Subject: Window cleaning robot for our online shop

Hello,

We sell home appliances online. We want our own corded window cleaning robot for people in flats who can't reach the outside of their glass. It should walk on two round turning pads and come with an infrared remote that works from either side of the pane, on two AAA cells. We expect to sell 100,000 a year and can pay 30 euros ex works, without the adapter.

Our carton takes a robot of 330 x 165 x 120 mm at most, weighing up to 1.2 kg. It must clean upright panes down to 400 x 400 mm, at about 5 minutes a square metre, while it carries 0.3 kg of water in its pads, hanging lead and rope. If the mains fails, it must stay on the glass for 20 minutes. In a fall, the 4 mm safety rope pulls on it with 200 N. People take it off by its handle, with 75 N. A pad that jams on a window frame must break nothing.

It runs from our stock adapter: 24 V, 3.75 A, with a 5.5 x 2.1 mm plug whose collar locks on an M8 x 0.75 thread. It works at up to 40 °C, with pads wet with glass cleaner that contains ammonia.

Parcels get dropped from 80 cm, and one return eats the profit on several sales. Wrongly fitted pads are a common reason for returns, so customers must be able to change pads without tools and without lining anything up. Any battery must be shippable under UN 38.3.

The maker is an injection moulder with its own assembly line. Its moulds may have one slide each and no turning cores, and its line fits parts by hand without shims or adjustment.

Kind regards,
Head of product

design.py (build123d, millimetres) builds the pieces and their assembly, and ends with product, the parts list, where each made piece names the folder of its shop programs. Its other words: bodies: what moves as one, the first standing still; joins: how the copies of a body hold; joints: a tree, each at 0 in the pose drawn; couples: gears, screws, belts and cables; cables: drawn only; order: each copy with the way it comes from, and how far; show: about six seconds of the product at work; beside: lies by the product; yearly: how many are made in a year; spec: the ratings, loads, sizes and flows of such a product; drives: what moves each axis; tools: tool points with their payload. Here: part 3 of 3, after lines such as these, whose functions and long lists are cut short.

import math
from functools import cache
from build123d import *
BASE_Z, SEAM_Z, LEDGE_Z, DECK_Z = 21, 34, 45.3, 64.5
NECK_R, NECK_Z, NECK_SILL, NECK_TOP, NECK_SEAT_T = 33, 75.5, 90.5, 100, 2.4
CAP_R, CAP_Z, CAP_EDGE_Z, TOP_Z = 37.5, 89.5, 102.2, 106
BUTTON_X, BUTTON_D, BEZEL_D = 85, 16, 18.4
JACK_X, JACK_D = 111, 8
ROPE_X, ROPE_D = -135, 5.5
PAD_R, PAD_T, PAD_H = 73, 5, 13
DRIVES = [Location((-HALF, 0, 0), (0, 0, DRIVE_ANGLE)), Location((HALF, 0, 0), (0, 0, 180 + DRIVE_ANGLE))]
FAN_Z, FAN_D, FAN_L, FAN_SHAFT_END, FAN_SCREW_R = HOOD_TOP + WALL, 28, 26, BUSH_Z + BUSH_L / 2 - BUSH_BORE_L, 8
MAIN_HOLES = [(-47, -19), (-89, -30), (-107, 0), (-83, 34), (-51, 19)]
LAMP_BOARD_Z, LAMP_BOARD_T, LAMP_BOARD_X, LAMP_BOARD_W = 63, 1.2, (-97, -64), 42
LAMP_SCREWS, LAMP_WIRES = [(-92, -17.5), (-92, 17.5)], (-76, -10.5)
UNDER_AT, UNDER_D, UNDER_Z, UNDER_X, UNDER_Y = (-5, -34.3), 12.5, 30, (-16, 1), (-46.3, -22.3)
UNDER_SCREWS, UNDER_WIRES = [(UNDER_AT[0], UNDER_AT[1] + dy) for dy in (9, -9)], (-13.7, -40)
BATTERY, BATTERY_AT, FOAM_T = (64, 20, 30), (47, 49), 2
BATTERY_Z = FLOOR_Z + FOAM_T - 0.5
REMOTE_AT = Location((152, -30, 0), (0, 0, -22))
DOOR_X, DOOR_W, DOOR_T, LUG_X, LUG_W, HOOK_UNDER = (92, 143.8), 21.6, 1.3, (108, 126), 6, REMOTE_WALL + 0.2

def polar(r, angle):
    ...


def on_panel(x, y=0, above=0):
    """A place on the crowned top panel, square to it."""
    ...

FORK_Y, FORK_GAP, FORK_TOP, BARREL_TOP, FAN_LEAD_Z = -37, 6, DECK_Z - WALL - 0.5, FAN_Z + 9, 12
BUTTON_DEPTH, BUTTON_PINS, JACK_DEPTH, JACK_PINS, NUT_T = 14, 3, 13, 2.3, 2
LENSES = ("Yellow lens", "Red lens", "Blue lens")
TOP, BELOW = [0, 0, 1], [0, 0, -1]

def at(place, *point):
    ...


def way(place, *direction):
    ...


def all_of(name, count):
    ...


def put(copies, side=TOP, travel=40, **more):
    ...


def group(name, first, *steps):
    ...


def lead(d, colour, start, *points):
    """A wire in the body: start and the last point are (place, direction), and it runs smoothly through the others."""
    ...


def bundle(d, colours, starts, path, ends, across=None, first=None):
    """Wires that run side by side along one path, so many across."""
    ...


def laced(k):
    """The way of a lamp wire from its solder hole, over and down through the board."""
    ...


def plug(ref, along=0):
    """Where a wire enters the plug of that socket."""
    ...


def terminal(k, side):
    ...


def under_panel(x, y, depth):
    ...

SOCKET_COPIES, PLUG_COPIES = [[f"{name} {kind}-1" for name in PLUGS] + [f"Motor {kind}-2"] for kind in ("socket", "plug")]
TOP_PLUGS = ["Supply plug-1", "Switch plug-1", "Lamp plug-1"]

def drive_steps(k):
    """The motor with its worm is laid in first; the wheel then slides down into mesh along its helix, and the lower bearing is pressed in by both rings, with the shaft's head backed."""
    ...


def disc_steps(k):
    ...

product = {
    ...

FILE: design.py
    # Rails
    #   +24V   from the adapter (24 V, 3.75 A) through the 5 A jack, J1 (two 3 A contacts a pole), the 5 A fuse F1 and the polarity guard Q5. It feeds both disc drivers and the charger.
    #          At work 2.7 A; at most 3.73 A: fan 1.5, both discs together 2.2, logic 0.03. The charger is held off while the fan runs.
    #   VBAT   the pack on J2: 14.8 V, 900 mAh, behind the 5 A fuse F2. The switching charger U5 gives it 40 mA while it is flat, then 0.4 A, then 16.8 V until the current
    #          has fallen to a tenth; it watches the thermistor on the third wire. A charge takes 3 hours, and the robot starts only with the pack full.
    #   VPACK  VBAT behind the switch Q6, which is closed only while the fan runs. Off and unplugged, the robot draws under 40 uA.
    #   VBUS   +24V or VPACK, whichever is higher, through two pairs of Schottky diodes, so that the fan never loses it. On the pack the controller holds 2300 Pa,
    #          63 N on the two standing pads: 27 W, 1.9 A rising to 2.4 A at 11.5 V, for 27 minutes.
    #   +3V3   stepped down from VBUS, 0.2 A: controller, sensors, lamps, receivers, buzzer.
    # Loads and inputs
    #   lamp-end motor   H-bridge U2, J3 (3 A), red and black wire; 1 A; its shunt tells the controller of the window frame
    #   jack-end motor   H-bridge U3, J4, likewise. A common shunt limits one motor to 1.65 A, and both together to 2.2 A.
    #                    Stop on the remote, or loss of mains, cuts both bridges and leaves the fan running.
    #   fan motor        its own driver, which holds the speed on either supply; switch Q1, J5 (3 A), four wires: VBUS, ground, PWM, speed
    #   power button     J6, two wires          lamps and upper receiver   J7, six wires
    #   lower receiver and its lamps   J8, five wires          inertial and pressure sensors   on the main board, I2C
    # The leads of jack, button and lamps have service loops, long enough for the top to lie on its handle beside the base.
    "cables": [
        *bundle(1.4, ("black", "black", "red", "red"), [under_panel(JACK_X + t, s * JACK_PINS, JACK_DEPTH) for s in (-1, 1) for t in (-0.8, 0.8)],
                [(112, 9, 49.5), (108, 24, 49), (96, 34, 49), (81, 33, 49.5), (70, 22, 50), (60, 8, 50.5), (54, -8, 53), (42, -22, 60), (26, -32.5, 61.6), (10, FORK_Y, 59.3), (-6, FORK_Y, 59),
                 (-22, -32.5, 60.5), (-35, -24, 66), (-44, -14, 70)], [plug("J1", a) for a in (-5, -2.5, 2.5, 5)], across=2),
        *bundle(1.2, ("white", "white"), [under_panel(BUTTON_X, s * BUTTON_PINS, BUTTON_DEPTH) for s in (1, -1)],
                [(90, 0, 52), (99, -7, 52), (101, -20, 52), (91, -29, 53), (77, -27, 55), (62, -24, 58), (46, -26, 62.8), (28, -32, 64.6), (10, FORK_Y + 0.5, 61.6), (-6, FORK_Y + 0.5, 61.4),
                 (-22, -34.5, 63.5), (-36, -30.5, 67), (-49, -29.5, 67.5)], [plug("J6", a) for a in (1, -1)]),
        *bundle(1.4, ("red", "yellow", "black"), [((BATTERY_AT[0] - BATTERY[0] / 2, BATTERY_AT[1] - 4.5 + dy, BATTERY_Z + 28), (-1, 0, 0)) for dy in (-1.6, 0, 1.6)],
                [(3, 44, 54), (-10, 41, 58.5), (-26, 33, 63), (-42, 23, 67), (-54, 10, 70)], [plug("J2", a) for a in (-2.5, 0, 2.5)]),
        lead(1.5, "red", terminal(0, 1), (-2, 38.5, 47), (-13, 36.5, 53.5), (-30, 33, 57.5), (-52, 27, 60.5), (-66, 24, 67), (-73, 24.5, 68.5), plug("J3", 1.25)),
        lead(1.5, "black", terminal(0, -1), (-5.5, 57, 50), (-16, 48, 56), (-34, 37, 59), (-52, 29.3, 60.5), (-65, 26.6, 67), (-74, 26.5, 70), plug("J3", -1.25)),
        lead(1.5, "red", terminal(1, 1), (-1.5, -41, 46), (-10, -43.5, 53), (-24, -41, 57.5), (-35, -36, 64.5), (-42, -36.3, 68), plug("J4", 1.25)),
        lead(1.5, "black", terminal(1, -1), (4.5, -55, 50), (2, -47, 55), (-10, -45, 56.5), (-24, -41.5, 59.5), (-33, -37.5, 66.5), (-43, -37.8, 70), plug("J4", -1.25)),
        *bundle(1.3, ("red", "black", "blue", "yellow"), [((-FAN_D / 2 - 2, 0.7 * s, FAN_Z + FAN_LEAD_Z), (-1, 0, 0)) for s in (-3, -1, 1, 3)],
                [(-24, 0, FAN_Z + FAN_LEAD_Z), (-33.5, 0, FAN_Z + FAN_LEAD_Z), (-41, 4, 69.5)], [plug("J5", a) for a in (-3.75, -1.25, 1.25, 3.75)]),
        *bundle(0.9, ("red", "black", "white", "orange", "blue"), [((UNDER_WIRES[0], UNDER_WIRES[1] + 2 * s, UNDER_Z + LAMP_BOARD_T), TOP) for s in range(-2, 3)],
                [(-15.5, -39, 43), (-25, -34, 51), (-36, -29, 58), (-44, -23, 63), (-50, -20, 66)], [plug("J8", 2 * s) for s in range(-2, 3)]),
        *bundle(0.9, ("red", "black", "white", "yellow", "orange", "blue"), [((LAMP_WIRES[0] + s, LAMP_WIRES[1], LAMP_BOARD_Z + LAMP_BOARD_T), TOP) for s in range(-5, 6, 2)],
                [(-80, -9, 58), (-89, 1, 58), (-102, 7, 58), (-114, 1, 58), (-114, -14, 58), (-104, -27, 58), (-98, -42, 57.5), (-85, -50, 57.5), (-73, -46, 58), (-74, -38, 63.5), (-76, -32, 66.5)],
                [plug("J7", s) for s in range(-5, 6, 2)], first=[laced(k) for k in range(6)]),
    ],
    # The worms are glued on. The impeller is balanced, then pressed on with the motor's shaft backed at its tail. The top lies beside the base while its three plugs go in.
    "order": [
        {"put": ["Base-1"]}, put("Under window-1", BELOW, 10), put("Receiver board-1"), put(all_of("Receiver screw", 2)),
        *drive_steps(1), *drive_steps(2),
        group("cover", "Duct cover-1", put("Duct gasket-1", BELOW, 10), put(all_of("Motor pad", 2), BELOW, 20)), put("@cover"), put(all_of("Cover screw", 10)),
        put("Fan hood-1"),
        group("impeller", "Impeller bush-1", put("Impeller-1", TOP, 10), put("Impeller shroud-1", BELOW, 10)),
        group("fan", "Fan mount-1", put(["Fan motor-1", "Fan rotor-1"]), put(all_of("Fan motor screw", 2), BELOW, 20), put("@impeller", BELOW, 20)),
        put("@fan"), put(all_of("Fan screw", 3)),
        put("Pressure tube-1"),
        group("main board", "Main board-1", put(SOCKET_COPIES, TOP, 15), put("Pressure sensor-1", BELOW, 10)), put("@main board"), put(all_of("Board screw", len(MAIN_HOLES))),
        put("Battery pad-1"), put("Battery pack-1"), put("Battery pad-2"),
        put([copy for copy in PLUG_COPIES if copy not in TOP_PLUGS], TOP, 20),
        group("handle", "Handle neck-1", put("Handle cap-1"), put(all_of("Cap screw", 3), BELOW), put("Handle disc-1", TOP, 10)),
        group("top", "Top panel-1", put([f"{name}-1" for name in LENSES], BELOW, 15), put("Window-1", TOP, 10),
              put(["Power switch-1", "Power button-1"], way(on_panel(BUTTON_X), 0, 0, 1), 25), put("Switch nut-1", way(on_panel(BUTTON_X), 0, 0, -1), 20),
              put("DC jack-1", way(on_panel(JACK_X), 0, 0, -1), 20), put("Jack nut-1", way(on_panel(JACK_X), 0, 0, 1), 10),
              put("Lamp board-1", BELOW, 15), put(all_of("Lamp screw", 2), BELOW, 15), put("@handle", TOP, 20), put(all_of("Neck screw", 3), BELOW, 25),
              put("Fan gasket-1", BELOW, 15), put("Shell-1", BELOW), put(all_of("Panel screw", 4), BELOW)),
        put(TOP_PLUGS, TOP, 20), put("@top", TOP, 60), put(all_of("Case screw", 6), BELOW),
        *disc_steps(1), *disc_steps(2),
        group("remote board", "Remote board-1", put("Infrared diode-1", BELOW, 10)),
        group("remote", "Remote back-1", put("@remote board", TOP, 20), put([f"{name} contact-1" for name in ("Plus", "Minus", "Bridge")], TOP, 20), put("Keymat-1", TOP, 20),
              put("Remote face-1", TOP, 20), put(all_of("Remote screw", 4), BELOW, 20), put(all_of("Remote cell", 2), BELOW, 20),
              put("Battery door-1", BELOW, 20, turn={"at": at(REMOTE_AT, 0, -DOOR_W / 2, 0), "axis": way(REMOTE_AT, -1, 0, 0), "angle": 50})),
        put("@remote", TOP, 20),
    ],
    "beside": ["Remote back-1"],
    "show": [{"move": {"button": 1.5}, "seconds": 0.3}, {"light": True, "move": {"button": 0, "fan": 720}, "seconds": 0.5},
             *[{"move": {"lamp disc": swing, "jack disc": turn, "fan": 720 + 2160 * (k + 1)}, "seconds": seconds}
               for k, (swing, turn, seconds) in enumerate(((-35, -300, 1.2), (35, 200, 2), (-35, -300, 2), (0, 0, 1.2)))]],
    "spec": {
        "grams": 1043,
        "size": [None, None, TOP_Z],
        "volts": 24, "watts": 90,
        "flows": [{"of": "air", "in": at(d, *polar(38, 15), PAD_T + 4), "out": [*polar(NECK_R + 1.2, 15), CAP_Z + 1.5], "bore": 2} for d in DRIVES],
        # a fall into the safety rope, the pull on the handle that takes the robot off the pane against its suction, and a stalled disc
        "loads": [{"on": "Base-1", "newtons": 200, "way": [-1, 0, 0], "at": [ROPE_X - ROPE_D / 2, 0, SEAM_Z]}, {"on": "Handle cap-1", "newtons": 75, "way": TOP},
                  {"joint": "jack disc", "newton_metres": 2.5}],
    },
}
